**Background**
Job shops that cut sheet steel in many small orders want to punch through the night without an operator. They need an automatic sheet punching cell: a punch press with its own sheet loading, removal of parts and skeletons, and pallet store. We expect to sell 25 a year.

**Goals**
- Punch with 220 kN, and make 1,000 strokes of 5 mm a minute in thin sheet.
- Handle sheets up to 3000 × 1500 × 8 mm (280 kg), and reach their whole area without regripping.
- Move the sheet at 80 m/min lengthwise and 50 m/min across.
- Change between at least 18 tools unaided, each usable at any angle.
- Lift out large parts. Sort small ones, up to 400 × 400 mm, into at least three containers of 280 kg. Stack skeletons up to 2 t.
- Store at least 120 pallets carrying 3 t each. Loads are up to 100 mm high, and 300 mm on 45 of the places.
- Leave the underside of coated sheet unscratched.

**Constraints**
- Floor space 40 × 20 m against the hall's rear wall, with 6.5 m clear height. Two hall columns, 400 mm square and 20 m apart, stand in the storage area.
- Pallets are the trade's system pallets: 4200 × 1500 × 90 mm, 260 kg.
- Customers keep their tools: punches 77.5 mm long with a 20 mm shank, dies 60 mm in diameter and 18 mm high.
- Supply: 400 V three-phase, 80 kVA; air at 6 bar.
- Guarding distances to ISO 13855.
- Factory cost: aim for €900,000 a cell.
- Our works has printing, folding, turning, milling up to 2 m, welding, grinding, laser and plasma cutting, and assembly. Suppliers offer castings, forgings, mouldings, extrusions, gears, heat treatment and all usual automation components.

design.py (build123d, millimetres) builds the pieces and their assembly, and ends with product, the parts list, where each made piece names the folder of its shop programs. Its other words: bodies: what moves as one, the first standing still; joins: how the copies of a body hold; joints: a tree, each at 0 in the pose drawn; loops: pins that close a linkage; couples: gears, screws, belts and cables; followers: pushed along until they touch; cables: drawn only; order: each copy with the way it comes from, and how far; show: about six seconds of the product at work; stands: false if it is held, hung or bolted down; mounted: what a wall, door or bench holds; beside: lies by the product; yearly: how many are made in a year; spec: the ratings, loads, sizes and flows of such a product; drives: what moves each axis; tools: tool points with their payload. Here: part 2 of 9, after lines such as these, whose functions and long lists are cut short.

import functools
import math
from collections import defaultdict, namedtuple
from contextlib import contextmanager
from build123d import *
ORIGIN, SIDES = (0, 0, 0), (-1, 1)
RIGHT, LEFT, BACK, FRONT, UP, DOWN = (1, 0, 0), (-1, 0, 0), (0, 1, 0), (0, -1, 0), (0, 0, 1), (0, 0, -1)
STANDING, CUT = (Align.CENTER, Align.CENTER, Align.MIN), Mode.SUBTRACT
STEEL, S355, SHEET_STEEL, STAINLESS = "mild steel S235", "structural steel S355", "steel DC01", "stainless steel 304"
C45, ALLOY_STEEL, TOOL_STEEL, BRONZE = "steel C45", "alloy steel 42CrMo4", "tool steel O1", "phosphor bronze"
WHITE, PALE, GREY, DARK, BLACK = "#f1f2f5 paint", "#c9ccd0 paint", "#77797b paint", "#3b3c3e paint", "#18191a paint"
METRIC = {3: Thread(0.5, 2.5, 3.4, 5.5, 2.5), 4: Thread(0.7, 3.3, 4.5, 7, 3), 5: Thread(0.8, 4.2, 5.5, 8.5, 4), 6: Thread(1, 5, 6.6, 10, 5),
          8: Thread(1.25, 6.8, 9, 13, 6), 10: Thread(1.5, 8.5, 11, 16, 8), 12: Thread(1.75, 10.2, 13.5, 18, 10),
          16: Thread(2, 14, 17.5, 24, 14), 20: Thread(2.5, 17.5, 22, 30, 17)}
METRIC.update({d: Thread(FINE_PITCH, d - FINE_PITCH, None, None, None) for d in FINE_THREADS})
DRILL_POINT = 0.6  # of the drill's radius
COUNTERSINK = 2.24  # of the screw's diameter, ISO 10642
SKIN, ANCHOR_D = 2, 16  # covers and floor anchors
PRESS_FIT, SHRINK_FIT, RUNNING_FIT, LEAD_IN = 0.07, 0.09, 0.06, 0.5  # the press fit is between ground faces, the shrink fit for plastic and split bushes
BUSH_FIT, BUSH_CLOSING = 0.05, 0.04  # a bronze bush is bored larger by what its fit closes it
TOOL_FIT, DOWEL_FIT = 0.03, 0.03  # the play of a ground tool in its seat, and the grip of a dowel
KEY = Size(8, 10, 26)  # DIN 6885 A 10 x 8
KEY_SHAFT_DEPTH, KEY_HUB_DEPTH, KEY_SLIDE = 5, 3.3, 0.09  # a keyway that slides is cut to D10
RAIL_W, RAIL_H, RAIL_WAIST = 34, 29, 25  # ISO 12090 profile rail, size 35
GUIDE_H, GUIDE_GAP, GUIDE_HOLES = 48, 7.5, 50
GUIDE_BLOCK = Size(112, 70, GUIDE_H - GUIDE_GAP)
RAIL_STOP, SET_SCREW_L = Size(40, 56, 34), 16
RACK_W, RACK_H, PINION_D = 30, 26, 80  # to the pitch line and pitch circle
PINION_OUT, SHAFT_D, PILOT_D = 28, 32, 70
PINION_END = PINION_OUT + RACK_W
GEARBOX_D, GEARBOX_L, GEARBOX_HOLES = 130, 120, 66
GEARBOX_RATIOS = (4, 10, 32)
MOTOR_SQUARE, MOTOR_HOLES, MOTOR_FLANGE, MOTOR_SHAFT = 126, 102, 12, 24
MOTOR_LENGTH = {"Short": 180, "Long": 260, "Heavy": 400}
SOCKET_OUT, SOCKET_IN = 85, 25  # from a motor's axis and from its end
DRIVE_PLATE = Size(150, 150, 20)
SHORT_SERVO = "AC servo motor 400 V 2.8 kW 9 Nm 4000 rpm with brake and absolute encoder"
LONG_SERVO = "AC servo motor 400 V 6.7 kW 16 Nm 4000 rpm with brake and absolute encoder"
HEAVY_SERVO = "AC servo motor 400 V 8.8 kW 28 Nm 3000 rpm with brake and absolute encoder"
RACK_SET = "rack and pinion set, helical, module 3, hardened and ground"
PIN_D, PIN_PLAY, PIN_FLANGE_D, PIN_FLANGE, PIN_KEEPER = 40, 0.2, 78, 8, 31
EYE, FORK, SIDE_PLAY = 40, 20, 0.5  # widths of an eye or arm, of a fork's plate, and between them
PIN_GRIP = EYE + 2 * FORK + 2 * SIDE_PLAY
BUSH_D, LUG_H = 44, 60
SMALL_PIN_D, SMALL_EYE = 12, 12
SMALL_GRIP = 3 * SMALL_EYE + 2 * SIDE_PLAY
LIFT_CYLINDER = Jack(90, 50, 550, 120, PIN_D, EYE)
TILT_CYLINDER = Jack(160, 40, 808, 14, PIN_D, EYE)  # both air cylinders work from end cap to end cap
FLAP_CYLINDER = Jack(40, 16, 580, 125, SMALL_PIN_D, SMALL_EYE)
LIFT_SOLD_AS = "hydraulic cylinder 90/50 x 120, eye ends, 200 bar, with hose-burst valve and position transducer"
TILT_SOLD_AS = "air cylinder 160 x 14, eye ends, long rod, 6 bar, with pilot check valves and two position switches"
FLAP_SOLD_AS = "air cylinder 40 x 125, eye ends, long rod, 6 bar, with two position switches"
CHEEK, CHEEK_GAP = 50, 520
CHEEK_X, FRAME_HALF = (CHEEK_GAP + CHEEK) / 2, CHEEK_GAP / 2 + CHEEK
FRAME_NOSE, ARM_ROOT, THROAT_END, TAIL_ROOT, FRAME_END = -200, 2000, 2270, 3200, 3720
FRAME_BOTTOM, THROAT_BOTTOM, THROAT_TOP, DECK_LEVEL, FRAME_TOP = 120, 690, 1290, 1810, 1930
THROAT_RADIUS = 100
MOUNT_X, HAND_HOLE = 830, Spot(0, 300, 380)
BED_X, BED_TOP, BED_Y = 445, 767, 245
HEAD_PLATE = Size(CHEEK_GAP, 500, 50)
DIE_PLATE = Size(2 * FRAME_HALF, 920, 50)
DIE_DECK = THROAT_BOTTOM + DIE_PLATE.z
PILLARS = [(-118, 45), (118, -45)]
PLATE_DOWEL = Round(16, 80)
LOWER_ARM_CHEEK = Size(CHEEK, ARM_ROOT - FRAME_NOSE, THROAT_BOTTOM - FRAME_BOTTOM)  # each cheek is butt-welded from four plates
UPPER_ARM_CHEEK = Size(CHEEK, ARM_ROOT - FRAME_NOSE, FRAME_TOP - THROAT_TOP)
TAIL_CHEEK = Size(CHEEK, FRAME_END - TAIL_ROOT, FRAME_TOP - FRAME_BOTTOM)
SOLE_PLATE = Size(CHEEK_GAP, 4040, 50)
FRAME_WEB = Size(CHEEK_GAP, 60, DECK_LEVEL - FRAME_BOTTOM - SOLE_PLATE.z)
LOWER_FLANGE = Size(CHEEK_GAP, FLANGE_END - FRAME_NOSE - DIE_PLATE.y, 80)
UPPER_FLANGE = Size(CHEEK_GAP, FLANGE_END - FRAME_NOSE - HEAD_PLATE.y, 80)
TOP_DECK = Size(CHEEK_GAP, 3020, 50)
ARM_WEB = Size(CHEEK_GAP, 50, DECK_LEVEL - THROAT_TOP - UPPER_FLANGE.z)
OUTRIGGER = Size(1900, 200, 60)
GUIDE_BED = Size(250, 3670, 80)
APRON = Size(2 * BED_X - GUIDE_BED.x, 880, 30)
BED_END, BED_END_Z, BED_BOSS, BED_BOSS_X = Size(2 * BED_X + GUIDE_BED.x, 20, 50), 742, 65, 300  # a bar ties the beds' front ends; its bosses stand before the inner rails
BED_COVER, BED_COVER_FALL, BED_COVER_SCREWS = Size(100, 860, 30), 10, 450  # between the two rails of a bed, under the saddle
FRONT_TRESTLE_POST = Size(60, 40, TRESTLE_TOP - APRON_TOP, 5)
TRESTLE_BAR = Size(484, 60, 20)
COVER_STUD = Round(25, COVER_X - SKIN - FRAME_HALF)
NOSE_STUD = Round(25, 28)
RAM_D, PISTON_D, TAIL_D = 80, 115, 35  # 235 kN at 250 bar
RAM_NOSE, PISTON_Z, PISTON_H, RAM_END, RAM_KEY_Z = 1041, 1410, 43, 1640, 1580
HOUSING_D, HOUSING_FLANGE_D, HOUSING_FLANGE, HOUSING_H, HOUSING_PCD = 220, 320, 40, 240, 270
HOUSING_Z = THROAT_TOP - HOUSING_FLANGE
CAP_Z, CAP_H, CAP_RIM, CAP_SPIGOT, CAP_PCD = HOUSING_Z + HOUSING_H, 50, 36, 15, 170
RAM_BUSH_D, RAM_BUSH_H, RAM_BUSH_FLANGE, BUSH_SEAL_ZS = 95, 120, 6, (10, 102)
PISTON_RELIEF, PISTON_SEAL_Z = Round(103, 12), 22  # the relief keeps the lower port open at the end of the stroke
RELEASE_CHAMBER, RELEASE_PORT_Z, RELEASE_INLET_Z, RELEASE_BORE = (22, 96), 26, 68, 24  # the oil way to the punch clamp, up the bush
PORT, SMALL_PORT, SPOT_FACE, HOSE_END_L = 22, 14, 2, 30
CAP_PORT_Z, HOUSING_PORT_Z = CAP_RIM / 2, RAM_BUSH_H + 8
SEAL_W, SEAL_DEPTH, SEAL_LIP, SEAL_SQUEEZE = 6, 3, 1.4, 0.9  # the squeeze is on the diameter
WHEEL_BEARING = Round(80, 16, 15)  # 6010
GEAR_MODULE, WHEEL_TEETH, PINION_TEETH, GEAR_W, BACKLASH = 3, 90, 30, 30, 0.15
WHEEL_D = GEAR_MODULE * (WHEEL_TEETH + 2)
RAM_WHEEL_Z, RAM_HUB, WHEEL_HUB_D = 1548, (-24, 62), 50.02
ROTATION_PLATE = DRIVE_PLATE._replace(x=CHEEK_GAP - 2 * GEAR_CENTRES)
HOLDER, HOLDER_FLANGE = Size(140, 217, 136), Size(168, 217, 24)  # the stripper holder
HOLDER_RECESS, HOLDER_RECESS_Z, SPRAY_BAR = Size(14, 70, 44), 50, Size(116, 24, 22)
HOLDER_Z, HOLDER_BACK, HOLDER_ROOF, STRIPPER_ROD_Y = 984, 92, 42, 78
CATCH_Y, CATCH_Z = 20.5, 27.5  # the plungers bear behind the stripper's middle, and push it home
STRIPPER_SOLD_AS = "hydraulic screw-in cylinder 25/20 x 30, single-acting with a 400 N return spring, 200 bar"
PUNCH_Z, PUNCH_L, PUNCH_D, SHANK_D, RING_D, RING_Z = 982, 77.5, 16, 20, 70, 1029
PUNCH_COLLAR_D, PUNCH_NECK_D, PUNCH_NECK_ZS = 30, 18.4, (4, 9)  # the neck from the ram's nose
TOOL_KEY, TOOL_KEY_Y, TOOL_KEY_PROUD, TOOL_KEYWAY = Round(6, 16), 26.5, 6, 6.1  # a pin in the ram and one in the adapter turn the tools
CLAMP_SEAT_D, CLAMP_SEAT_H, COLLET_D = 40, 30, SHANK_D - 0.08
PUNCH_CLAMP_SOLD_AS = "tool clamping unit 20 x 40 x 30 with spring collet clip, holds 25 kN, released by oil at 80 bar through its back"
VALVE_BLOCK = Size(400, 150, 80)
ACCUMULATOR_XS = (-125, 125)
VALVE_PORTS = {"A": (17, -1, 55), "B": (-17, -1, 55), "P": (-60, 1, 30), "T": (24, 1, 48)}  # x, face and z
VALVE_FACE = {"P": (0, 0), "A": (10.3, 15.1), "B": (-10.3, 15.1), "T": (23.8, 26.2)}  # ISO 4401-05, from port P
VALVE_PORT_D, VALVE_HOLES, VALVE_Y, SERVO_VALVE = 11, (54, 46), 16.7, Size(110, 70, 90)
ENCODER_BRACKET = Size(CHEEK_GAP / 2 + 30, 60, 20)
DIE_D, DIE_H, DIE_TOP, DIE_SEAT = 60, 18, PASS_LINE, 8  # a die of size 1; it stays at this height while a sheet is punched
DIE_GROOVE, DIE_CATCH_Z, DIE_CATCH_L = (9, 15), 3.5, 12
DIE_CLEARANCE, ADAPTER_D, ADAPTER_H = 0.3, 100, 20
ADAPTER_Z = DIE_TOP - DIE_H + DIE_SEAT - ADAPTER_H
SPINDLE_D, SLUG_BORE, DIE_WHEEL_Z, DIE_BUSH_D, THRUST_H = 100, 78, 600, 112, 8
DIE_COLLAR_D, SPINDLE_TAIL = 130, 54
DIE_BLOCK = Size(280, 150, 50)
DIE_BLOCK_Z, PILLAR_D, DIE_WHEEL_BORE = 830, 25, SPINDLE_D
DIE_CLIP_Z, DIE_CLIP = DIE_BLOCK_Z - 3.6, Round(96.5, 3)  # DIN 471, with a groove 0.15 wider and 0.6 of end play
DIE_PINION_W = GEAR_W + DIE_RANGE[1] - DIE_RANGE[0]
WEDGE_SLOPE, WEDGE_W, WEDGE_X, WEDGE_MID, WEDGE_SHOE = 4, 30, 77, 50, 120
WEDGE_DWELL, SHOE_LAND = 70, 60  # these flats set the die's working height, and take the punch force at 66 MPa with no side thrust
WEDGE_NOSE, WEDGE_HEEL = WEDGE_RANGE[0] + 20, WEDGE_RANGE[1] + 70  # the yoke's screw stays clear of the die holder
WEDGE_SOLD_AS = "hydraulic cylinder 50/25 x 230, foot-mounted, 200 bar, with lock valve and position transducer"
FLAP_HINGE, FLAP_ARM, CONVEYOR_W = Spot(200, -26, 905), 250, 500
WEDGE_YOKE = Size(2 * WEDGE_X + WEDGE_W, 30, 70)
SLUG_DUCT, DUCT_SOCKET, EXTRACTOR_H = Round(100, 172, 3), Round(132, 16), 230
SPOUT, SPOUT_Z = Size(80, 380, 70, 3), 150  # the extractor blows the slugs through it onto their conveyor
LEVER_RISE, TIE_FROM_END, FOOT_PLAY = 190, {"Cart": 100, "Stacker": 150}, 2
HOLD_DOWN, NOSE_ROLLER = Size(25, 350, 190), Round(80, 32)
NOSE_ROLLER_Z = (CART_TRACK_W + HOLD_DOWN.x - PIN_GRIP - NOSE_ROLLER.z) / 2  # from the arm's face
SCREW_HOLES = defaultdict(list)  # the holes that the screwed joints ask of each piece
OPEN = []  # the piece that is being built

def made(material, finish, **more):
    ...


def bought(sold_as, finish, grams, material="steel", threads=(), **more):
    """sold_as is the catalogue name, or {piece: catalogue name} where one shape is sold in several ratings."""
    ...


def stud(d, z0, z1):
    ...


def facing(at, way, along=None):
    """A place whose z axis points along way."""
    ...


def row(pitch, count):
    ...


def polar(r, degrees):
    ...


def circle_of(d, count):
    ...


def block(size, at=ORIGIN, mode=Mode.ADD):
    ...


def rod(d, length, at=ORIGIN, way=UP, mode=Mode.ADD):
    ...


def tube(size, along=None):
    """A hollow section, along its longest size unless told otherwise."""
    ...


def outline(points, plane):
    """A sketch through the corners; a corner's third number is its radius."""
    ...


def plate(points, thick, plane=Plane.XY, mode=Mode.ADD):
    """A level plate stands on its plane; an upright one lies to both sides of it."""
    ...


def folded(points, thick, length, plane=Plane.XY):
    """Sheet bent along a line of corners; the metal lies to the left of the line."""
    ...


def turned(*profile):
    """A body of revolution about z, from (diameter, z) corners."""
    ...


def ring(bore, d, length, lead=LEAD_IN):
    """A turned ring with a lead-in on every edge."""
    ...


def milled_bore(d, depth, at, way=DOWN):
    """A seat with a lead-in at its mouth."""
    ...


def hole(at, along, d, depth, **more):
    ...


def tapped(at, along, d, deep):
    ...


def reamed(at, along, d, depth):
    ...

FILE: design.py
def drill(*holes):
    """Drilled holes, each to its depth at full diameter; the drill's point lies beyond."""
    for h in holes:
        OPEN[-1].holes.append(h)
        if "tap" in h and "bought" in OPEN[-1].entry:
            end = Vector(h["at"]) + Vector(h["along"]) * h["tap_depth"]
            OPEN[-1].entry["threads"].append({"male": False, "d": h["tap"], "pitch": METRIC[h["tap"]].pitch, "from": h["at"], "to": tuple(end)})
    for flat in (True, False):
        cutters = []
        for h in (h for h in holes if (h.get("angle") == 180) == flat):
            r = h["d"] / 2
            mouth = [(h["tap"] / 2, 0), (h["tap"] / 2, h["tap_depth"]), (r, h["tap_depth"])] if "tap" in h else [(r, 0)]
            if "ream" in h:
                mouth = [(h["ream"] / 2, 0), (h["ream"] / 2, h["depth"]), (r, h["depth"])]
            if "countersink" in h:
                mouth = [(h["countersink"] / 2, 0), (r, h["countersink"] / 2 - r)]
            corners = [(0, 0), *mouth, (r, h["depth"]), (0, h["depth"] + (0 if flat else DRILL_POINT * r))]
            section = Face(Wire.make_polygon([(u, 0, v) for u, v in corners]))
            cutters.append(facing(h["at"], h["along"]) * Solid.revolve(section, 360, Axis.Z))
        if cutters:
            add(cutters, mode=CUT)


def cross_hole(y, z, d, thick):
    """A pin's hole, or a bush's seat, through a plate that stands in the YZ plane."""
    drill(hole((thick / 2, y, z), LEFT, d, thick + 1))


def screw_holes():
    """Clearance holes, counterbores and threads, each in line with its screw in the assembly."""
    wanted = list({tuple(h.items()): h for name in OPEN[-1].names for h in SCREW_HOLES[name]}.values())

    def same(a, b):
        """One through hole, asked for from both faces."""
        step, along = Vector(b["at"]) - Vector(a["at"]), Vector(a["along"])
        return a["d"] == b["d"] and step.cross(along).length < 0.01 and 0 < step.dot(along) < a["depth"]

    drill(*(h for k, h in enumerate(wanted) if not any(same(other, h) for other in wanted[:k])))


def gear_rim(teeth, z0, z1):
    """A disc with involute teeth of 20 degrees; one tooth points along +x."""
    pitch_r, angle = GEAR_MODULE * teeth / 2, math.radians(20)
    base_r, root_r, out_r = pitch_r * math.cos(angle), pitch_r - 1.25 * GEAR_MODULE, pitch_r + GEAR_MODULE

    def half_gap(r):
        a = math.acos(min(1, base_r / r))
        return math.degrees((math.pi * GEAR_MODULE / 2 + BACKLASH) / (2 * pitch_r) + math.tan(a) - a - math.tan(angle) + angle)

    radii = [root_r + (out_r - root_r) * k / 5 for k in range(6)]
    flanks = [(r, -half_gap(r)) for r in radii[::-1]] + [(r, half_gap(r)) for r in radii]
    rim = Wire.make_polygon([(*polar(r, a + 360 * (k + 0.5) / teeth), z0) for k in range(teeth) for r, a in flanks])
    extrude(Face(rim), z1 - z0, dir=UP)


def gear(teeth, width, *profile):
    """A turned blank whose rim, from z = 0 to width, is toothed."""
    root = GEAR_MODULE * (teeth - 3)
    gear_rim(teeth, 0, width)
    rod(root - 2, width, mode=CUT)
    turned(*((min(d, root), z) for d, z in profile))
    OPEN[-1].profile = profile


def plain_gear(teeth, width, bore):
    d = GEAR_MODULE * (teeth + 2)
    gear(teeth, width, (bore + 1, 0), (d, 0), (d, width), (bore + 1, width), (bore, width - 0.5), (bore, 0.5))


def hub_keyway(bore, z0, z1, play=0):
    block((bore / 2 + KEY_HUB_DEPTH, KEY.y + play, z1 - z0), ((bore / 2 + KEY_HUB_DEPTH) / 2, 0, z0), CUT)


def key_shape(x, z, mode):
    """A round-ended key, or its seat, from x outward."""
    with BuildSketch(Plane.YZ.offset(x)) as slot:
        with Locations((0, z)):
            SlotOverall(KEY.z, KEY.y, rotation=90)
    extrude(slot.sketch, KEY.x, mode=mode)


def circlip(groove, thick, wide, gap):
    """DIN 471, as it sits in its groove."""
    rod(groove + 1.6 * wide, thick, (0, 0.2 * wide, 0))
    rod(1.3 * wide, thick, [(s * (gap + wide) / 2, -(groove + 0.9 * wide) / 2, 0) for s in SIDES])
    rod(groove, thick, mode=CUT)
    block((gap, groove, thick), (0, -groove / 2, 0), CUT)


def dowel(size):
    d = size.d + DOWEL_FIT
    turned((0, 0), (d - 1, 0), (d, 1), (d, size.z - 1), (d - 1, size.z), (0, size.z))


def hexagon(flats, z0, z1, mode=Mode.ADD):
    with BuildSketch(Plane.XY.offset(z0)) as section:
        RegularPolygon(flats / 2, 6, major_radius=False)
    extrude(section.sketch, z1 - z0, mode=mode)


@functools.cache
def make_screw(d, length):
    with BuildPart() as piece:
        rod(METRIC[d].head, d)
        rod(d, length, way=DOWN)
        hexagon(METRIC[d].key, d / 2, d, CUT)
    return piece.part


def make_countersunk_screw(d, length):
    with BuildPart() as piece:
        rod(d, length, way=DOWN)
        Cone(d / 2, COUNTERSINK * d / 2, (COUNTERSINK - 1) * d / 2, align=(Align.CENTER, Align.CENTER, Align.MAX))
        hexagon(METRIC[d].key - 1, -d / 2, 0, CUT)
    return piece.part


def make_anchor(thick):
    with BuildPart() as piece:
        rod(ANCHOR_D, thick, way=DOWN)
        rod(32, 3)
        hexagon(24, 3, 13)
    return piece.part


# ---------------------------------------------------------------- pieces: screws, guides, racks and servo drives

def rail_section(length, play=0.0, mode=Mode.ADD):
    w, n = RAIL_W / 2 + play, RAIL_WAIST / 2 + play
    half = [(w, 0), (w, 13 + play), (n, 17 + play), (n, 20 - play), (w, 23 - play), (w, RAIL_H + play)]
    plate(half + [(-y, z) for y, z in half[::-1]], length, Plane.YZ, mode)


def profile_rail(length):
    return bought(f"profile rail 35, {length} long", "ground steel", round(6.3 * length), "bearing steel")


def rack(length):
    return bought(RACK_SET, "blackened steel", round(6 * length))


def gearboxes(part):
    return {f"Gearbox {ratio} to 1 {part}": f"planetary gearbox size 140, {ratio}:1, low backlash, with clamping hub" for ratio in GEARBOX_RATIOS}


def motor_case(length):
    """The flange is on z = 0 and the body hangs below it, with its corners cut back for the screws."""
    a, b = MOTOR_SQUARE / 2, 26
    block((MOTOR_SQUARE, MOTOR_SQUARE, MOTOR_FLANGE), (0, 0, -MOTOR_FLANGE))
    plate([(a, -b), (a, b), (b, a), (-b, a), (-a, b), (-a, -b), (-b, -a), (b, -a)], length, Plane.XY.offset(-length))
    rod(95 - RUNNING_FIT, 3)
    rod(26, SOCKET_OUT - a, (0, a, SOCKET_IN - length), BACK)  # a keyed M23 socket for power, brake and encoder
    rod(MOTOR_SHAFT + 0.1, 30, (0, 0, -27), mode=CUT)
    rod(61, length - 79.8, (0, 0, 59.9 - length), mode=CUT)


def motor_rotor(length):
    turned((0, 60 - length), (60, 60 - length), (60, -20), (MOTOR_SHAFT, -20), (MOTOR_SHAFT, 49), (MOTOR_SHAFT - 2, 50), (0, 50))


@bought("ISO4026 M8x16", "blackened steel", 4)
def make_set_screw():
    with BuildPart() as piece:
        rod(8, SET_SCREW_L, way=DOWN)
        hexagon(4, -4, 0, CUT)
    return piece.part


@bought("clamp-on end stop for profile rail 35, with elastomer buffer", "black plastic", 280)
def make_rail_stop():
    with BuildPart() as piece:
        block(RAIL_STOP, (0, 0, GUIDE_GAP))
        rail_section(RAIL_STOP.x, 0.04, CUT)
        screw_holes()
    return piece.part


@bought("profile rail carriage 35, low, with wipers, 49.5 kN", "ground steel", 1200, "bearing steel")
def make_guide_block():
    with BuildPart() as piece:
        block((80, GUIDE_BLOCK.y, GUIDE_BLOCK.z), (0, 0, GUIDE_GAP))
        block((GUIDE_BLOCK.x, GUIDE_BLOCK.y - 2, GUIDE_BLOCK.z - 2), (0, 0, GUIDE_GAP))
        rail_section(GUIDE_BLOCK.x, 0.04, CUT)
        screw_holes()
    return piece.part


@made(STEEL, GREY)
def make_drive_plate():
    # Carries a gearbox on its underside; the pinion stands above it.
    with BuildPart() as piece:
        block(DRIVE_PLATE)
        milled_bore(PILOT_D, DRIVE_PLATE.z, (0, 0, DRIVE_PLATE.z))
        screw_holes()
    return piece.part


@bought(gearboxes("case"), "aluminium", 9000)
def make_gearbox_case():
    with BuildPart() as piece:
        rod(GEARBOX_D - 2, GEARBOX_L, way=DOWN)
        block((GEARBOX_D, GEARBOX_D, 30), (0, 0, -GEARBOX_L))
        rod(PILOT_D - RUNNING_FIT, 8)
        rod(40.1, GEARBOX_L + 8, (0, 0, -GEARBOX_L), mode=CUT)
        rod(61, 60.2, (0, 0, -90.1), mode=CUT)
        rod(95, 4, (0, 0, -GEARBOX_L), mode=CUT)
        screw_holes()
    return piece.part


@bought(gearboxes("input"), "steel", 700)
def make_gearbox_input():
    with BuildPart() as piece:
        turned((MOTOR_SHAFT - 0.02, -114), (40, -114), (40, -90), (60, -90), (60, -60.1), (0, -60.1), (0, -68), (MOTOR_SHAFT - 0.02, -68))
    return piece.part


@bought(gearboxes("output"), "steel", 1800)
def make_gearbox_output():
    with BuildPart() as piece:
        turned((0, -60), (60, -60), (60, -30), (40, -30), (40, PINION_OUT), (SHAFT_D, PINION_OUT), (SHAFT_D, PINION_END - 1), (SHAFT_D - 2, PINION_END), (0, PINION_END))
        key_shape(SHAFT_D / 2 - KEY_SHAFT_DEPTH, PINION_OUT + RACK_W / 2, CUT)
    return piece.part


@bought("parallel key DIN 6885 A 10 x 8 x 26", "steel", 15)
def make_key():
    with BuildPart() as piece:
        key_shape(0, 0, Mode.ADD)
    return piece.part


@bought(SHORT_SERVO, BLACK, 7500)
def make_short_servo_case():
    with BuildPart() as piece:
        motor_case(MOTOR_LENGTH["Short"])
        screw_holes()
    return piece.part


@bought(SHORT_SERVO, "steel", 2400)
def make_short_servo_rotor():
    with BuildPart() as piece:
        motor_rotor(MOTOR_LENGTH["Short"])
    return piece.part


@bought(LONG_SERVO, BLACK, 11500)
def make_long_servo_case():
    with BuildPart() as piece:
        motor_case(MOTOR_LENGTH["Long"])
        screw_holes()
    return piece.part


@bought(LONG_SERVO, "steel", 4200)
def make_long_servo_rotor():
    with BuildPart() as piece:
        motor_rotor(MOTOR_LENGTH["Long"])
    return piece.part


@bought(HEAVY_SERVO, BLACK, 15500)
def make_heavy_servo_case():
    with BuildPart() as piece:
        motor_case(MOTOR_LENGTH["Heavy"])
        screw_holes()
    return piece.part


@bought(HEAVY_SERVO, "steel", 6000)
def make_heavy_servo_rotor():
    with BuildPart() as piece:
        motor_rotor(MOTOR_LENGTH["Heavy"])
    return piece.part


@bought(RACK_SET, "blackened steel", 980)
def make_rack_pinion():
    with BuildPart() as piece:
        ring(SHAFT_D - PRESS_FIT, PINION_D - 0.4, RACK_W, 1)
        hub_keyway(SHAFT_D, 0, RACK_W)
    return piece.part


# ---------------------------------------------------------------- pieces: pivots and cylinders

def eye(jack):
    rod(2.2 * jack.pin, jack.eye, (-jack.eye / 2, 0, 0), RIGHT)
    rod(jack.pin, jack.eye, (-jack.eye / 2, 0, 0), RIGHT, CUT)


def barrel(jack):
    """The eye is at the origin, and the barrel runs up z."""
    foot, length = 2 * jack.pin, jack.stroke + 110
    block((jack.eye, 1.4 * jack.pin, foot))
    rod(jack.bore + 16, length, (0, 0, foot))
    rod(jack.bore, length - 60, (0, 0, foot + 20), mode=CUT)
    rod(jack.rod + 0.1, 40, (0, 0, foot + length - 40), mode=CUT)
    eye(jack)


def piston_rod(jack):
    """The eye is at the origin, and the rod runs down z."""
    neck, end = 3 * jack.pin, 2 * jack.pin + 20 - jack.closed
    block((jack.eye, 1.4 * jack.pin, neck), (0, 0, -neck))
    rod(jack.rod, -neck - end, (0, 0, end))
    rod(jack.bore - 0.1, 50, (0, 0, end))
    eye(jack)


def lug(height, half, thick, d):
    """A plate with a pin's hole at the origin, and its foot at height below."""
    plate([(-half, -height), (half, -height), (0.8 * half, 0.8 * half, 0.6 * half), (-0.8 * half, 0.8 * half, 0.6 * half)], thick, Plane.YZ)
    cross_hole(0, 0, d, thick)


def flanged_pin(grip):
    """One screw through the flange keeps it in and stops it turning."""
    d, end = PIN_D - PIN_PLAY, -grip - 2
    turned((0, end), (d - 3, end), (d, end + 1.5), (d, 0), (PIN_FLANGE_D, 0), (PIN_FLANGE_D, PIN_FLANGE - 1), (PIN_FLANGE_D - 2, PIN_FLANGE), (0, PIN_FLANGE))


@made(C45, "zinc steel")
def make_pivot_pin():
    with BuildPart() as piece:
        flanged_pin(PIN_GRIP)
        screw_holes()
    return piece.part


@made(C45, "zinc steel")
def make_foot_pin():
    # Takes a lift cylinder's thrust in double shear.
    with BuildPart() as piece:
        flanged_pin(PIN_GRIP + FOOT_PLAY + FORK)
        screw_holes()
    return piece.part


@made(C45, "zinc steel")
def make_roller_pin():
    # Carries a roller for the track, and on its nose one for the slot of the hold-down plate.
    with BuildPart() as piece:
        d, end, clip, nose = PIN_D - PIN_PLAY, -PIN_GRIP - 8, NOSE_ROLLER_Z + NOSE_ROLLER.z, PIN_D - RUNNING_FIT
        turned((0, end), (d - 3, end), (d, end + 1.5), (d, end + 5.5), (37.5, end + 5.5), (37.5, end + 7.5), (d, end + 7.5), (d, 0), (PIN_FLANGE_D, 0),
               (PIN_FLANGE_D, PIN_FLANGE), (47, PIN_FLANGE), (47, NOSE_ROLLER_Z), (nose, NOSE_ROLLER_Z),
               (nose, clip), (37.5, clip), (37.5, clip + 2), (nose, clip + 2), (nose, clip + 6), (nose - 3, clip + 7.5), (0, clip + 7.5))
        screw_holes()
    return piece.part


@bought("shaft circlip DIN 471 40 x 1.75, groove 37.5 x 1.85", "blackened spring steel", 6, "spring steel")
def make_circlip():
    with BuildPart() as piece:
        circlip(37.5, 1.75, 4.4, 5.6)
    return piece.part


@bought("filament-wound plain bush with PTFE liner, 40 x 44 x 40, 210 MPa", "black plastic", 20, "PA6-GF30")
def make_pivot_bush():
    with BuildPart() as piece:
        rod(BUSH_D + SHRINK_FIT, EYE)
        rod(PIN_D, EYE, mode=CUT)
    return piece.part


@made(STEEL, BLACK)
def make_pivot_lug():
    with BuildPart() as piece:
        lug(LUG_H, 60, EYE, PIN_D)
        screw_holes()
    return piece.part


@made(STEEL, BLACK)
def make_fork_lug():
    with BuildPart() as piece:
        lug(LUG_H, 60, FORK, PIN_D)
        screw_holes()
    return piece.part


@made(C45, "zinc steel")
def make_flap_pin():
    with BuildPart() as piece:
        d, end = SMALL_PIN_D - PIN_PLAY, -SMALL_GRIP - 2
        turned((0, end), (d - 2, end), (d, end + 1), (d, 0), (38, 0), (38, 4.5), (37, 5), (0, 5))
        screw_holes()
    return piece.part


@bought(LIFT_SOLD_AS, BLACK, 11000)
def make_lift_barrel():
    with BuildPart() as piece:
        barrel(LIFT_CYLINDER)
    return piece.part


@bought(LIFT_SOLD_AS, "chrome", 8500)
def make_lift_rod():
    with BuildPart() as piece:
        piston_rod(LIFT_CYLINDER)
    return piece.part


@bought(TILT_SOLD_AS, "aluminium", 7000)
def make_tilt_barrel():
    with BuildPart() as piece:
        barrel(TILT_CYLINDER)
    return piece.part


@bought(TILT_SOLD_AS, "chrome", 8000)
def make_tilt_rod():
    with BuildPart() as piece:
        piston_rod(TILT_CYLINDER)
    return piece.part


@bought(FLAP_SOLD_AS, "aluminium", 900)
def make_flap_barrel():
    with BuildPart() as piece:
        barrel(FLAP_CYLINDER)
    return piece.part


@bought(FLAP_SOLD_AS, "chrome", 950)
def make_flap_rod():
    with BuildPart() as piece:
        piston_rod(FLAP_CYLINDER)
    return piece.part


# ---------------------------------------------------------------- pieces: C-frame of the press

@made(S355, PALE)
def make_lower_arm_cheek():
    with BuildPart() as piece:
        block(LOWER_ARM_CHEEK)
        rod(140, CHEEK, (-CHEEK / 2, HAND_HOLE.y - (FRAME_NOSE + ARM_ROOT) / 2, HAND_HOLE.z - FRAME_BOTTOM), RIGHT, CUT)
        screw_holes()
    return piece.part


@made(S355, PALE)
def make_upper_arm_cheek():
    with BuildPart() as piece:
        block(UPPER_ARM_CHEEK)
        screw_holes()
    return piece.part


@made(S355, PALE)
def make_tail_cheek():
    with BuildPart() as piece:
        block(TAIL_CHEEK)
    return piece.part


@made(S355, PALE)
def make_throat_cheek():
    # The throat ends in large radii, against fatigue.
    with BuildPart() as piece:
        deep, wide, high = THROAT_END - ARM_ROOT, TAIL_ROOT - ARM_ROOT, FRAME_TOP - FRAME_BOTTOM
        low, top = THROAT_BOTTOM - FRAME_BOTTOM, THROAT_TOP - FRAME_BOTTOM
        plate([(0, 0), (wide, 0), (wide, high), (0, high), (0, top), (deep, top, THROAT_RADIUS), (deep, low, THROAT_RADIUS), (0, low)], CHEEK, Plane.YZ)
    return piece.part


@made(S355, PALE)
def make_sole_plate():
    with BuildPart() as piece:
        block(SOLE_PLATE)
        screw_holes()
    return piece.part


@made(S355, PALE)
def make_lower_flange():
    with BuildPart() as piece:
        block(LOWER_FLANGE)
    return piece.part


@made(S355, PALE)
def make_upper_flange():
    with BuildPart() as piece:
        block(UPPER_FLANGE)
        screw_holes()
    return piece.part


@made(S355, GREY)
def make_top_deck():
    with BuildPart() as piece:
        block(TOP_DECK)
    return piece.part


@made(S355, PALE)
def make_frame_web():
    with BuildPart() as piece:
        block(FRAME_WEB)
    return piece.part


@made(S355, PALE)
def make_arm_web():
    with BuildPart() as piece:
        block(ARM_WEB)
    return piece.part


@made(S355, DARK)
def make_outrigger():
    with BuildPart() as piece:
        block(OUTRIGGER)
        screw_holes()
    return piece.part


@made(S355, PALE)
def make_head_plate():
    with BuildPart() as piece:
        block(HEAD_PLATE, (0, FRAME_NOSE + HEAD_PLATE.y / 2, 0))
        milled_bore(HOUSING_D, HEAD_PLATE.z, ORIGIN, UP)
        drill(*(hole((x, y, 0), UP, METRIC[6].clear, HEAD_PLATE.z + 1) for x, y in circle_of(390, 8)))  # it is screwed down through these to be bored
        screw_holes()
    return piece.part


@made(S355, PALE)
def make_die_plate():
    # Its screws leave it 1 of play each way, so that the die is set to the punch on a mandrel; then it is dowelled to the cheeks.
    with BuildPart() as piece:
        block(DIE_PLATE, (0, FRAME_NOSE + DIE_PLATE.y / 2, 0))
        rod(SPINDLE_D + 22, DIE_PLATE.z, mode=CUT)  # a circlip passes
        drill(*(reamed((x, y, DIE_PLATE.z), DOWN, PILLAR_D, DIE_PLATE.z + 2) for x, y in PILLARS))
        screw_holes()
    return piece.part


@bought("dowel pin ISO 8735 16 x 80, hardened", "ground steel", 125)
def make_plate_dowel():
    with BuildPart() as piece:
        dowel(PLATE_DOWEL)
    return piece.part


@made(STEEL, WHITE)
def make_guide_bed():
    with BuildPart() as piece:
        block(GUIDE_BED)
        screw_holes()
    return piece.part


@made(STEEL, PALE)
def make_bed_bracket():
    with BuildPart() as piece:
        reach = BED_X + GUIDE_BED.x / 2 - FRAME_HALF - 10
        plate([(0, 0), (0, -320), (60, -320), (reach, -200), (reach, 0)], 30, Plane.XZ)
    return piece.part


@made(STEEL, DARK)
def make_bed_rib():
    with BuildPart() as piece:
        plate([(0, 0), (-1250, 0), (-1250, -25), (0, -190)], 30, Plane.YZ)
    return piece.part


@made(STEEL, WHITE)
def make_bed_end():
    with BuildPart() as piece:
        h, b = BED_END.z / 2, BED_BOSS
        quarter = [(BED_END.x / 2, h), (BED_BOSS_X + b, h), (BED_BOSS_X + h, b), (BED_BOSS_X - h, b), (BED_BOSS_X - b, h)]
        top = quarter + [(-x, z) for x, z in quarter[::-1]]
        plate(top + [(x, -z) for x, z in top[::-1]], BED_END.y, Plane.XZ)
        screw_holes()
    return piece.part


@made(SHEET_STEEL, WHITE)
def make_bed_cover():
    # Its slope sheds chips away from the inner rail.
    with BuildPart() as piece:
        w = BED_COVER.x / 2
        folded([(-w, BED_COVER.z), (w - 28, BED_COVER.z - BED_COVER_FALL), (w - 22, 0), (w, 0)], SKIN, BED_COVER.y, Plane.XZ)
        screw_holes()
    return piece.part


@made(STEEL, WHITE)
def make_apron():
    with BuildPart() as piece:
        block(APRON)
        screw_holes()
    return piece.part


@made(STEEL, WHITE)
def make_front_trestle_post():
    with BuildPart() as piece:
        tube(FRONT_TRESTLE_POST)
    return piece.part


@made(STEEL, PALE)
def make_trestle_bar():
    with BuildPart() as piece:
        block(TRESTLE_BAR)
        screw_holes()
    return piece.part


@made(STEEL, PALE)
def make_cover_stud():
    with BuildPart() as piece:
        rod(COVER_STUD.d, COVER_STUD.z)
        screw_holes()
    return piece.part


@made(STEEL, PALE)
def make_nose_stud():
    with BuildPart() as piece:
        rod(NOSE_STUD.d, NOSE_STUD.z)
        screw_holes()
    return piece.part


@bought("levelling wedge mount with elastomer pad, 200 x 200 x 60, 60 kN", DARK, 14000)
def make_levelling_mount():
    with BuildPart() as piece:
        block((200, 200, 20))
        block((180, 180, 40), (0, 0, 20))
        screw_holes()
    return piece.part


@made(STEEL, PALE)
def make_flap_post():
    with BuildPart() as piece:
        lug(FLAP_HINGE.z - DIE_DECK, 26, SMALL_EYE, SMALL_PIN_D)
        screw_holes()
    return piece.part


# ---------------------------------------------------------------- pieces: punching head

def oil_port(at, along, thread, bore, depth, spot=SPOT_FACE):
    """A port for a hose end, spot-faced where the face is round, and the drilling behind it."""
    seat = Vector(at) + Vector(along) * spot
    if spot:
        drill(hole(at, along, thread + 10, spot, angle=180))
    drill(tapped(seat, along, thread, 17), hole(seat, along, bore, depth - spot))


def hose_end(thread, bore):
    turned((bore, -14), (thread, -14), (thread, 0), (thread + 3, 0), (thread + 3, HOSE_END_L), (bore, HOSE_END_L))
    hexagon(thread + 5, 0, 10)
    rod(bore, 10, mode=CUT)


@bought("hose end with sealed stud M22 x 1.5, 315 bar", "zinc steel", 110, threads=[stud(PORT, 0, -14)])
def make_hose_end():
    with BuildPart() as piece:
        hose_end(PORT, 14)
    return piece.part


@bought("hose end with sealed stud M14 x 1.5, 315 bar", "zinc steel", 65, threads=[stud(SMALL_PORT, 0, -14)])
def make_small_hose_end():
    with BuildPart() as piece:
        hose_end(SMALL_PORT, 6)
    return piece.part


@made("ductile iron", GREY)
def make_head_housing():
    # Its flange bears up against the head plate. The port under the piston lifts the ram, and the one in the flange frees the punch.
    with BuildPart() as piece:
        d, shoulder = HOUSING_D - RUNNING_FIT, RAM_BUSH_H - RAM_BUSH_FLANGE
        turned((RAM_BUSH_D + 2, 0), (HOUSING_FLANGE_D - 2, 0), (HOUSING_FLANGE_D, 1), (HOUSING_FLANGE_D, HOUSING_FLANGE), (d, HOUSING_FLANGE), (d, HOUSING_H - 1),
               (d - 2, HOUSING_H), (PISTON_D + 2, HOUSING_H), (PISTON_D, HOUSING_H - 3), (PISTON_D, shoulder), (RAM_BUSH_D + 2, shoulder), (RAM_BUSH_D, shoulder - 1), (RAM_BUSH_D, 1))
        oil_port((0, HOUSING_D / 2, HOUSING_PORT_Z), FRONT, PORT, 14, 56)
        oil_port((-HOUSING_FLANGE_D / 2, 0, RELEASE_PORT_Z), RIGHT, SMALL_PORT, 10, 114)
        screw_holes()
    return piece.part


@made(BRONZE, "bronze")
def make_ram_bush():
    # The oil presses its flange onto the housing. The chamber between its seals feeds the punch clamp at any stroke and angle.
    with BuildPart() as piece:
        d, bore, flange, shoulder, seal = RAM_BUSH_D + BUSH_FIT, RAM_D + BUSH_CLOSING, PISTON_D - 0.5, RAM_BUSH_H - RAM_BUSH_FLANGE, RAM_D + 2 * SEAL_DEPTH
        groove = lambda mouth, root, a, b: [(mouth, a), (root, a), (root, b), (mouth, b)]
        low, high = BUSH_SEAL_ZS
        turned((RAM_D + 2, 0), (d - 2, 0), (d, 1), *groove(d, RAM_BUSH_D - 3, RELEASE_PORT_Z - 4, RELEASE_PORT_Z + 4), (d, shoulder), (flange, shoulder), (flange, RAM_BUSH_H),
               (RAM_D + 2, RAM_BUSH_H), (bore, RAM_BUSH_H - 1), *groove(bore, seal, high + SEAL_W, high), *groove(bore, RAM_D + 2, *RELEASE_CHAMBER[::-1]),
               *groove(bore, seal, low + SEAL_W, low), (bore, 1))
        drill(hole(((3 - RAM_BUSH_D) / 2, 0, RELEASE_PORT_Z), RIGHT, 6, 7))
    return piece.part


@made(ALLOY_STEEL, "ground steel")
def make_ram():
    # Nose, piston and tail in one piece. The tail is bored for the encoder's rod, and the nose for the punch clamp's oil.
    with BuildPart() as piece:
        nose, piston, tail = (d - RUNNING_FIT for d in (RAM_D, PISTON_D, TAIL_D))
        low, end, groove = PISTON_Z - RAM_NOSE, RAM_END - RAM_NOSE, PISTON_D - 2 * SEAL_DEPTH
        land, seal, inlet = low + PISTON_RELIEF.z, low + PISTON_SEAL_Z, HOUSING_Z + RELEASE_INLET_Z - RAM_NOSE
        turned((0, CLAMP_SEAT_H), (CLAMP_SEAT_D, CLAMP_SEAT_H), (CLAMP_SEAT_D, 1), (CLAMP_SEAT_D + 2, 0), (nose - 2, 0), (nose, 3), (nose, low), (PISTON_RELIEF.d, low), (PISTON_RELIEF.d, land),
               (piston, land), (piston, seal), (groove, seal), (groove, seal + SEAL_W), (piston, seal + SEAL_W), (piston, low + PISTON_H),
               (tail, low + PISTON_H), (tail, end - 3), (tail - 2, end), (0, end))
        key_shape(TAIL_D / 2 - KEY_SHAFT_DEPTH, RAM_KEY_Z - RAM_NOSE, CUT)
        drill(hole((0, 0, end), DOWN, 12, 102), tapped((0, 0, end), DOWN, 18, 21), reamed((0, -TOOL_KEY_Y, 0), UP, TOOL_KEY.d, TOOL_KEY.z - TOOL_KEY_PROUD))
        drill(hole((0, 0, CLAMP_SEAT_H), UP, RELEASE_BORE, inlet + 5 - CLAMP_SEAT_H), hole((-RAM_D / 2, 0, inlet), RIGHT, 6, (RAM_D - RELEASE_BORE) / 2 + 2))
    return piece.part


def step_seal(base, lip):
    """A ring whose foot fills the width of its groove, and which narrows to its lip. base, lip: diameters."""
    foot = base + math.copysign(2, lip - base)
    turned((base, 0), (foot, 0), (lip, (SEAL_W - SEAL_LIP) / 2), (lip, (SEAL_W + SEAL_LIP) / 2), (foot, SEAL_W), (base, SEAL_W))


@bought("piston step seal for groove 115 x 109 x 6", "black rubber", 8, "rubber NBR")
def make_piston_seal():
    with BuildPart() as piece:
        step_seal(PISTON_D - 2 * SEAL_DEPTH, PISTON_D + SEAL_SQUEEZE)
    return piece.part

@bought("rod step seal with wiper lip, for groove 80 x 86 x 6", "black rubber", 6, "rubber NBR")
def make_ram_seal():
    with BuildPart() as piece:
        step_seal(RAM_D + 2 * SEAL_DEPTH, RAM_D - SEAL_SQUEEZE)
    return piece.part


@bought("rod step seal for groove 35 x 41 x 6", "black rubber", 3, "rubber NBR")
def make_tail_seal():
    with BuildPart() as piece:
        step_seal(TAIL_D + 2 * SEAL_DEPTH, TAIL_D - SEAL_SQUEEZE)
    return piece.part


@made(C45, "blackened steel")
def make_cylinder_cap():
    # Closes the cylinder and seats the wheel's bearing. Its port drives the ram down.
    with BuildPart() as piece:
        spigot, seat, outer, inner = PISTON_D - RUNNING_FIT, CAP_H - WHEEL_BEARING.z, PISTON_D - 2 * SEAL_DEPTH, TAIL_D + 2 * SEAL_DEPTH
        turned((TAIL_D + 2, -CAP_SPIGOT), (spigot - 2, -CAP_SPIGOT), (spigot, 1 - CAP_SPIGOT), (spigot, -10), (outer, -10), (outer, SEAL_W - 10), (spigot, SEAL_W - 10),
               (spigot, 0), (HOUSING_D, 0), (HOUSING_D, CAP_RIM - 1), (HOUSING_D - 2, CAP_RIM), (CAP_PCD - 30, CAP_RIM), (CAP_PCD - 30, CAP_H),
               (WHEEL_BEARING.d + 2, CAP_H), (WHEEL_BEARING.d - 0.02, CAP_H - 1),
               (WHEEL_BEARING.d - 0.02, seat), (70, seat), (70, seat - 2), (TAIL_D, seat - 2), (TAIL_D, SEAL_W - 10), (inner, SEAL_W - 10), (inner, -10), (TAIL_D, -10), (TAIL_D, 1 - CAP_SPIGOT))
        oil_port((0, HOUSING_D / 2, CAP_PORT_Z), FRONT, PORT, 14, 80)
        drill(hole((0, 38, -CAP_SPIGOT), UP, 12, CAP_SPIGOT + CAP_PORT_Z))
        screw_holes()
    return piece.part


@bought("ball bearing 6010-2RS, 50 x 80 x 16", "steel", 150)
def make_wheel_bearing_outer_ring():
    with BuildPart() as piece:
        ring(65.1, WHEEL_BEARING.d, WHEEL_BEARING.z)
    return piece.part


@bought("ball bearing 6010-2RS, 50 x 80 x 16", "steel", 110)
def make_wheel_bearing_inner_ring():
    with BuildPart() as piece:
        ring(50, 65, WHEEL_BEARING.z)
    return piece.part


@made(ALLOY_STEEL, "blackened steel")
def make_ram_wheel():
    # The ram's feather key slides in its keyway.
    with BuildPart() as piece:
        low, top = RAM_HUB
        gear(WHEEL_TEETH, GEAR_W, (TAIL_D + 1, low), (49, low), (WHEEL_HUB_D, low + 1), (WHEEL_HUB_D, low + WHEEL_BEARING.z), (58, low + WHEEL_BEARING.z), (58, 0), (WHEEL_D, 0), (WHEEL_D, GEAR_W),
               (60, GEAR_W), (60, top - 1), (58, top), (TAIL_D + 1, top), (TAIL_D, top - 0.5), (TAIL_D, low + 0.5))
        hub_keyway(TAIL_D, low, top, KEY_SLIDE)
    return piece.part


@made(ALLOY_STEEL, "blackened steel")
def make_ram_pinion():
    with BuildPart() as piece:
        plain_gear(PINION_TEETH, GEAR_W, SHAFT_D - PRESS_FIT)
        hub_keyway(SHAFT_D, 0, GEAR_W)
    return piece.part


@made(STEEL, GREY)
def make_rotation_plate():
    # A drive plate that is screwed by its edge to the right cheek; the edge is dressed to set the backlash.
    with BuildPart() as piece:
        block(ROTATION_PLATE)
        milled_bore(PILOT_D, DRIVE_PLATE.z, (0, 0, DRIVE_PLATE.z))
        screw_holes()
    return piece.part


@made(STEEL, GREY)
def make_encoder_bracket():
    with BuildPart() as piece:
        block(ENCODER_BRACKET)
        screw_holes()
    return piece.part


@bought("magnetostrictive linear encoder, 75 mm, 24 V, SSI", "aluminium", 450, threads=[stud(18, 0, -20)])
def make_ram_encoder():
    with BuildPart() as piece:
        turned((0, -155), (10, -155), (10, -20), (18, -20), (18, 0), (34, 0), (34, 70), (0, 70))
        hexagon(36, 0, 12)
    return piece.part


@bought("ring magnet in a screw-in holder M18 x 1.5", "brass", 45, "brass", threads=[stud(18, 0, -18)])
def make_position_magnet():
    with BuildPart() as piece:
        rod(18, 18, way=DOWN)
        hexagon(24, 0, 8)
        rod(12, 26, (0, 0, -18), mode=CUT)
    return piece.part


@bought(PUNCH_CLAMP_SOLD_AS, "blackened steel", 140)
def make_punch_clamp():
    with BuildPart() as piece:
        d, seat = CLAMP_SEAT_D + PRESS_FIT, COLLET_D + 1.6 - PRESS_FIT
        turned((30, 0), (d, 0), (d, CLAMP_SEAT_H - 1), (d - 2, CLAMP_SEAT_H), (6, CLAMP_SEAT_H), (6, 27), (0, 27), (0, 25), (seat, 25), (seat, 20), (30, 20))
    return piece.part


@bought(PUNCH_CLAMP_SOLD_AS, "blackened steel", 10, "spring steel", flexible=True)
def make_punch_collet():
    # Four jaws hook into the punch's neck, and pull it out of the sheet.
    with BuildPart() as piece:
        low, high = PUNCH_NECK_ZS
        turned((COLLET_D + 0.6, 0), (COLLET_D + 1.6, 0), (COLLET_D + 1.6, 25), (COLLET_D, 25), (COLLET_D, high), (PUNCH_NECK_D, high), (PUNCH_NECK_D, low + 3), (COLLET_D, low), (COLLET_D, 1))
        block((23, 1, 19), mode=CUT)
        block((1, 23, 19), mode=CUT)
    return piece.part


@made(TOOL_STEEL, "ground steel")
def make_punch():
    # The ram drives it through the alignment ring, which bears on its collar.
    with BuildPart() as piece:
        # All 21 sets have a round edge of one size
        collar, (low, high) = RING_Z - PUNCH_Z, (RAM_NOSE - PUNCH_Z + z for z in PUNCH_NECK_ZS)
        turned((0, 0), (PUNCH_D, 0), (PUNCH_D, 30), (PUNCH_COLLAR_D, 39), (PUNCH_COLLAR_D, collar), (SHANK_D, collar), (SHANK_D, low), (PUNCH_NECK_D, low),
               (PUNCH_NECK_D, high), (SHANK_D, high), (SHANK_D, PUNCH_L - 1), (SHANK_D - 2, PUNCH_L), (0, PUNCH_L))
    return piece.part


def tool_keyways(d, height):
    """The pin of the ram or adapter takes the front keyway, and the cassette's tongue the rear one."""
    block((TOOL_KEYWAY, d / 2, height), [(0, s * (TOOL_KEY_Y - TOOL_KEYWAY / 2 + d / 4), 0) for s in SIDES], CUT)


@bought("dowel pin ISO 8734 6 x 16, hardened", "ground steel", 4)
def make_tool_key():
    with BuildPart() as piece:
        dowel(TOOL_KEY)
    return piece.part


@made(TOOL_STEEL, "steel")
def make_alignment_ring():
    # The cassette's upper arms take it by the groove.
    with BuildPart() as piece:
        bore = SHANK_D - PRESS_FIT
        turned((bore + 1, 0), (RING_D, 0), (RING_D, 3), (60, 3), (60, 9), (RING_D, 9), (RING_D, 12), (bore + 1, 12), (bore, 11.5), (bore, 0.5))
        tool_keyways(RING_D, RAM_NOSE - RING_Z)
    return piece.part


@made(C45, "copper")
def make_stripper():
    # Its flange slides into the holder from behind.
    with BuildPart() as piece:
        bore = PUNCH_COLLAR_D + 2
        turned((PUNCH_D + 1, 0), (66, 0), (70, 12), (90, 12), (90, 18), (70, 18), (70, 31), (80, 31), (80, 34), (bore, 34), (bore, 10), (PUNCH_D + 1, 10))
    return piece.part


def stripper_shoe():
    """The stripper holder as it is cast."""
    w, front = HOLDER.x / 2, HOLDER_BACK - HOLDER.y
    shoe = lambda inset, z: outline([(inset - w, HOLDER_BACK), (inset - w, front + inset, 60 - inset), (w - inset, front + inset, 60 - inset), (w - inset, HOLDER_BACK)], Plane.XY.offset(z))
    loft([shoe(14, 0), shoe(0, 22)], ruled=True)
    extrude(shoe(0, 22), HOLDER.z - 22, dir=UP)
    ear = HOLDER_FLANGE.x / 2
    plate([(-ear, HOLDER_BACK), (-ear, front, 40), (ear, front, 40), (ear, HOLDER_BACK)], HOLDER_FLANGE.z, Plane.XY.offset(HOLDER.z - HOLDER_FLANGE.z))
    block(HOLDER_RECESS, [(s * w, front + 60, HOLDER_RECESS_Z) for s in SIDES], CUT)
    for r, z0, z1 in ((36, 0, 18), (45.3, 6, 12.4), (52, 18, HOLDER.z - HOLDER_ROOF)):  # ledge, flange slot and tunnel
        rod(2 * r, z1 - z0, (0, 0, z0), mode=CUT)
        block((2 * r, HOLDER_BACK, z1 - z0), (0, HOLDER_BACK / 2, z0), CUT)
    plate([(45, 6), (HOLDER_BACK, 3), (HOLDER_BACK, 14), (45, 12.4)], 2 * 45.3, Plane.YZ, CUT)  # the slot's lead-in
    plate([(HOLDER_BACK - 12, 18), (HOLDER_BACK, 16), (HOLDER_BACK, 18)], 2 * 52, Plane.YZ, CUT)  # and the tunnel's, for the cassette's arms
    block((40, 64, HOLDER.z - HOLDER_ROOF), (0, front + 30, 0), CUT)  # the window under the front rod


@made("cast steel", "#a7a39e paint")
def make_stripper_holder():
    # A rounded shoe, open at the rear so that a cassette can bring the tools in.
    with BuildPart() as piece:
        stripper_shoe()
        milled_bore(RAM_D, HOLDER_ROOF, (0, 0, HOLDER.z))
        drill(*(tapped((s * HOLDER.x / 2, CATCH_Y, CATCH_Z), (-s, 0, 0), 6, 22) for s in SIDES))
        screw_holes()
    return piece.part


@bought("long-stroke spring plunger M6 x 35, stroke 7, 20 N", "steel", 5, threads=[stud(6, 0, -22)])
def make_stripper_catch():
    with BuildPart() as piece:
        turned((0, -35), (2, -35), (4, -33), (4, -22), (6, -22), (6, 0), (0, 0))
        hexagon(3, -3, 0, CUT)
    return piece.part


@bought(STRIPPER_SOLD_AS, "steel", 900, threads=[stud(24, 0, 24)])
def make_stripper_barrel():
    with BuildPart() as piece:
        turned((20.1, -110), (44, -110), (44, 0), (24, 0), (24, 24), (0, 24), (0, -40), (25, -40), (25, -90), (20.1, -90))
    return piece.part


@bought(STRIPPER_SOLD_AS, "chrome", 240)
def make_stripper_rod():
    with BuildPart() as piece:
        turned((0, 0), (32, 0), (32, 6), (20, 6), (20, 72), (24.9, 72), (24.9, 88), (0, 88))
        screw_holes()
    return piece.part


@bought("tool lubricant spray bar with two nozzles, valve and sheet sensor, 24 V", "brass", 900, "brass")
def make_spray_nozzle():
    with BuildPart() as piece:
        block((18, 30, 36), (0, -15, -18))
        block(SPRAY_BAR, (0, -18, -SPRAY_BAR.z / 2))
        block((30, SPRAY_BAR.y, 44), (-32, -18, 0))  # the valve's coil
        rod(18, 36, (32, -18, 0))  # the sensor's plug
        for x in row(SPRAY_BAR.x - 28, 2):
            rod(8, 95, (x, -18, 0), DOWN)
            with BuildSketch(Plane.XY.offset(-24), Plane.XY.offset(-84)) as unions, Locations((x, -18)):
                RegularPolygon(8.5, 6, major_radius=False)
            extrude(unions.sketch, 14)
        screw_holes()
    return piece.part


@made(C45, "blackened steel")
def make_valve_block():
    # The pressure gallery joins both accumulators to the valve; A and B leave at the front, P and T at the rear.
    with BuildPart() as piece:
        block(VALVE_BLOCK)
        top, side = VALVE_BLOCK.z, VALVE_BLOCK.y / 2
        drill(tapped((VALVE_BLOCK.x / 2, 0, 30), LEFT, 24, 20), tapped((-VALVE_BLOCK.x / 2, 0, 30), RIGHT, 24, 20))
        drill(*(hole((s * VALVE_BLOCK.x / 2, 0, 30), (-s, 0, 0), 21, VALVE_BLOCK.x / 2 + 1) for s in SIDES))
        drill(*(tapped((x, 0, top), DOWN, 18, 38) for x in ACCUMULATOR_XS))
        for name, (x, s, z) in VALVE_PORTS.items():
            oil_port((x, s * side, z), (0, -s, 0), PORT, 14, round(side - s * VALVE_FACE[name][1]) - 3, spot=0)
            drill(hole((*VALVE_FACE[name], top), DOWN, VALVE_PORT_D, top - z + 3))
        screw_holes()
    return piece.part


@bought("screw plug DIN 908 M24 x 1.5 with seal", "zinc steel", 70, threads=[stud(24, 0, -14)])
def make_gallery_plug():
    with BuildPart() as piece:
        turned((0, -14), (24, -14), (24, 0), (30, 0), (30, 5), (0, 5))
        hexagon(12, -3, 5, CUT)
    return piece.part


@bought("servo valve NG10 to ISO 4401-05, 250 bar, 24 V, with counterbalance and dump stage", BLACK, 5800)
def make_servo_valve():
    with BuildPart() as piece:
        block(SERVO_VALVE)
        rod(36, 60, (0, 0, SERVO_VALVE.z))
        rod(VALVE_PORT_D, 20, [(x, y - VALVE_Y, 0) for x, y in VALVE_FACE.values()], mode=CUT)
        screw_holes()
    return piece.part


@bought("diaphragm accumulator 1.4 l, 250 bar", BLACK, 5500, threads=[stud(18, 0, -20)])
def make_accumulator():
    with BuildPart() as piece:
        turned((0, -20), (18, -20), (18, 0), (36, 0), (36, 25), (100, 45), (130, 80), (130, 150), (100, 185), (30, 200), (0, 200))
        hexagon(41, 0, 20)
    return piece.part


# ---------------------------------------------------------------- pieces: die station and parts flap

@made(TOOL_STEEL, "ground steel")
def make_die():
    # The bore is relieved under the cutting land, so that slugs fall free. The adapter's catches take the two dimples.
    with BuildPart() as piece:
        d, land, (low, high) = DIE_D - TOOL_FIT, PUNCH_D + DIE_CLEARANCE, DIE_GROOVE
        turned((PUNCH_D + 3, 0), (DIE_D - 2, 0), (d, 1), (d, low), (54, low), (54, high), (d, high),
               (d, DIE_H - 1), (DIE_D - 4, DIE_H), (land, DIE_H), (land, DIE_H - 4), (PUNCH_D + 3, DIE_H - 6))
        tool_keyways(DIE_D, DIE_H)
        drill(*(hole((s * DIE_D / 2, 0, DIE_CATCH_Z), (-s, 0, 0), 3, 1.5) for s in SIDES))
    return piece.part


@made(TOOL_STEEL, "steel")
def make_die_adapter():
    # Bridges the slug bore; it comes out for dies of size 2.
    with BuildPart() as piece:
        d, floor = ADAPTER_D - TOOL_FIT, ADAPTER_H - DIE_SEAT
        turned((36, 0), (d - 1, 0), (d, 0.5), (d, ADAPTER_H - 0.5), (d - 1, ADAPTER_H), (DIE_D + 1, ADAPTER_H), (DIE_D, ADAPTER_H - 0.5), (DIE_D, floor), (36, floor))
        drill(reamed((0, -TOOL_KEY_Y, floor), DOWN, TOOL_KEY.d, floor + 2))
        drill(*(tapped((s * ADAPTER_D / 2, 0, floor + DIE_CATCH_Z), (-s, 0, 0), 5, 22) for s in SIDES))
    return piece.part


@bought("spring plunger M5 x 12 with ball, stroke 0.9, 22 N", "steel", 1.5, threads=[stud(5, 0, -DIE_CATCH_L)])
def make_die_catch():
    with BuildPart() as piece:
        turned((0, -DIE_CATCH_L - 0.9), (1.2, -DIE_CATCH_L - 0.9), (3, -DIE_CATCH_L), (5, -DIE_CATCH_L), (5, 0), (0, 0))
        hexagon(2.5, -3, 0, CUT)
    return piece.part


@made(ALLOY_STEEL, "steel")
def make_die_holder():
    # A hollow spindle; its collar passes the punch force to the bush's flange, and its tail slides in the slug duct.
    with BuildPart() as piece:
        d, collar, seat = SPINDLE_D - RUNNING_FIT, DIE_BLOCK_Z + DIE_BLOCK.z + THRUST_H - DIE_WHEEL_Z, ADAPTER_Z - DIE_WHEEL_Z
        top, tail, wide = seat + ADAPTER_H, SLUG_DUCT.d - 2 * SLUG_DUCT.wall - 1, DIE_CLIP.z + 0.15
        grooves = [p for z in (-wide, GEAR_W, DIE_CLIP_Z - DIE_WHEEL_Z) for p in ((d, z), (DIE_CLIP.d, z), (DIE_CLIP.d, z + wide), (d, z + wide))]
        turned((SLUG_BORE, -SPINDLE_TAIL), (tail - 2, -SPINDLE_TAIL), (tail, 1 - SPINDLE_TAIL), (tail, -9), (d - 2, -9), (d, -8), *grooves,
               (d, collar), (DIE_COLLAR_D, collar), (DIE_COLLAR_D, top - 1), (DIE_COLLAR_D - 2, top),
               (ADAPTER_D + 2, top), (ADAPTER_D, top - 1), (ADAPTER_D, seat), (SLUG_BORE, seat))
        key_shape(DIE_WHEEL_BORE / 2 - KEY_SHAFT_DEPTH, GEAR_W / 2, CUT)
        screw_holes()
    return piece.part


@bought("shaft circlip DIN 471 100 x 3, groove 96.5 x 3.15", "blackened spring steel", 51, "spring steel")
def make_die_holder_circlip():
    with BuildPart() as piece:
        circlip(DIE_CLIP.d, DIE_CLIP.z, 9, 9.8)
    return piece.part


@made(BRONZE, "bronze")
def make_die_bush():
    with BuildPart() as piece:
        d, bore, top = DIE_BUSH_D + BUSH_FIT, SPINDLE_D + BUSH_CLOSING, DIE_BLOCK.z + THRUST_H
        turned((SPINDLE_D + 2, 0), (d - 2, 0), (d, 1), (d, DIE_BLOCK.z), (135, DIE_BLOCK.z), (135, top), (SPINDLE_D + 2, top), (bore, top - 1), (bore, 1))
    return piece.part


@made(ALLOY_STEEL, "blackened steel")
def make_die_block():
    with BuildPart() as piece:
        block(DIE_BLOCK)
        milled_bore(DIE_BUSH_D, DIE_BLOCK.z, (0, 0, DIE_BLOCK.z))
        drill(*(reamed((x, y, DIE_BLOCK.z), DOWN, PILLAR_D, DIE_BLOCK.z + 2) for x, y in PILLARS))
        screw_holes()
    return piece.part


@bought("guide pillar ISO 9182, 25 x 200, hardened and ground", "ground steel", 770)
def make_guide_pillar():
    with BuildPart() as piece:
        turned((0, -50), (PILLAR_D - 1, -50), (PILLAR_D + 0.05, -48), (PILLAR_D + 0.05, 0), (PILLAR_D - 0.04, 0), (PILLAR_D - 0.04, 147), (PILLAR_D - 2, 150), (0, 150))
    return piece.part


@made(ALLOY_STEEL, "blackened steel")
def make_wedge():
    # Two ramps, with the dwell between them.
    with BuildPart() as piece:
        front, back = -SHOE_LAND / 2, WEDGE_DWELL - SHOE_LAND / 2
        plate([(WEDGE_NOSE, 0), (WEDGE_HEEL, 0), (WEDGE_HEEL, WEDGE_MID + (WEDGE_HEEL - back) / WEDGE_SLOPE), (back, WEDGE_MID, 12),
               (front, WEDGE_MID), (WEDGE_NOSE, WEDGE_MID + (WEDGE_NOSE - front) / WEDGE_SLOPE)], WEDGE_W, Plane.YZ)
        screw_holes()
    return piece.part


@made(BRONZE, "bronze")
def make_counter_wedge():
    with BuildPart() as piece:
        half, land, top = WEDGE_SHOE / 2, SHOE_LAND / 2, DIE_BLOCK_Z - DIE_DECK
        toe = WEDGE_MID + (half - land) / WEDGE_SLOPE
        plate([(-half, toe), (-land, WEDGE_MID, 20), (land, WEDGE_MID, 20), (half, toe), (half, top), (-half, top)], WEDGE_W, Plane.YZ)
        screw_holes()
    return piece.part


@made(C45, "blackened steel")
def make_wedge_yoke():
    with BuildPart() as piece:
        block(WEDGE_YOKE)
        screw_holes()
    return piece.part


@bought(WEDGE_SOLD_AS, BLACK, 9000)
def make_wedge_barrel():
    with BuildPart() as piece:
        block((76, 330, 80), (0, 165, -42))
        block((130, 330, 16), (0, 165, -42))
        rod(50, 275, (0, 30, 0), BACK, CUT)
        rod(25.1, 30, way=BACK, mode=CUT)
        screw_holes()
    return piece.part


@bought(WEDGE_SOLD_AS, "chrome", 1600)
def make_wedge_rod():
    with BuildPart() as piece:
        rod(25, 290, way=BACK)
        rod(49.9, 30, (0, 290, 0), BACK)
        screw_holes()
    return piece.part


@made(ALLOY_STEEL, "blackened steel")
def make_die_wheel():
    with BuildPart() as piece:
        plain_gear(WHEEL_TEETH, GEAR_W, DIE_WHEEL_BORE)
        hub_keyway(DIE_WHEEL_BORE, 0, GEAR_W)
    return piece.part


@made(ALLOY_STEEL, "blackened steel")
def make_die_pinion():
    # Wide enough for the wheel to rise and sink in mesh.
    with BuildPart() as piece:
        plain_gear(PINION_TEETH, DIE_PINION_W, SHAFT_D - PRESS_FIT)
        hub_keyway(SHAFT_D, 0, DIE_PINION_W)
    return piece.part


@bought("slug extractor with discharge spout, 400 V 0.75 kW", GREY, 22000)
def make_slug_extractor():
    with BuildPart() as piece:
        block((180, 380, 10))
        block((180, 300, EXTRACTOR_H))
        block(SPOUT, (0, -150 - SPOUT.y / 2, SPOUT_Z))
        rod(DUCT_SOCKET.d, DUCT_SOCKET.z, (0, 0, EXTRACTOR_H))
        rod(SLUG_DUCT.d + 0.1, DUCT_SOCKET.z, (0, 0, EXTRACTOR_H), mode=CUT)
        rod(SLUG_DUCT.d - 2 * SLUG_DUCT.wall, EXTRACTOR_H, (0, 0, SPOUT_Z + SPOUT.wall), mode=CUT)
        reach, clear = 150 + SPOUT.y - SPOUT.wall, SPOUT.x - 2 * SPOUT.wall
        block((clear, reach, SPOUT.z - 2 * SPOUT.wall), (0, -reach / 2, SPOUT_Z + SPOUT.wall), CUT)
        block((clear, clear, SPOUT.wall), (0, clear / 2 - reach, SPOUT_Z), CUT)
        screw_holes()
    return piece.part
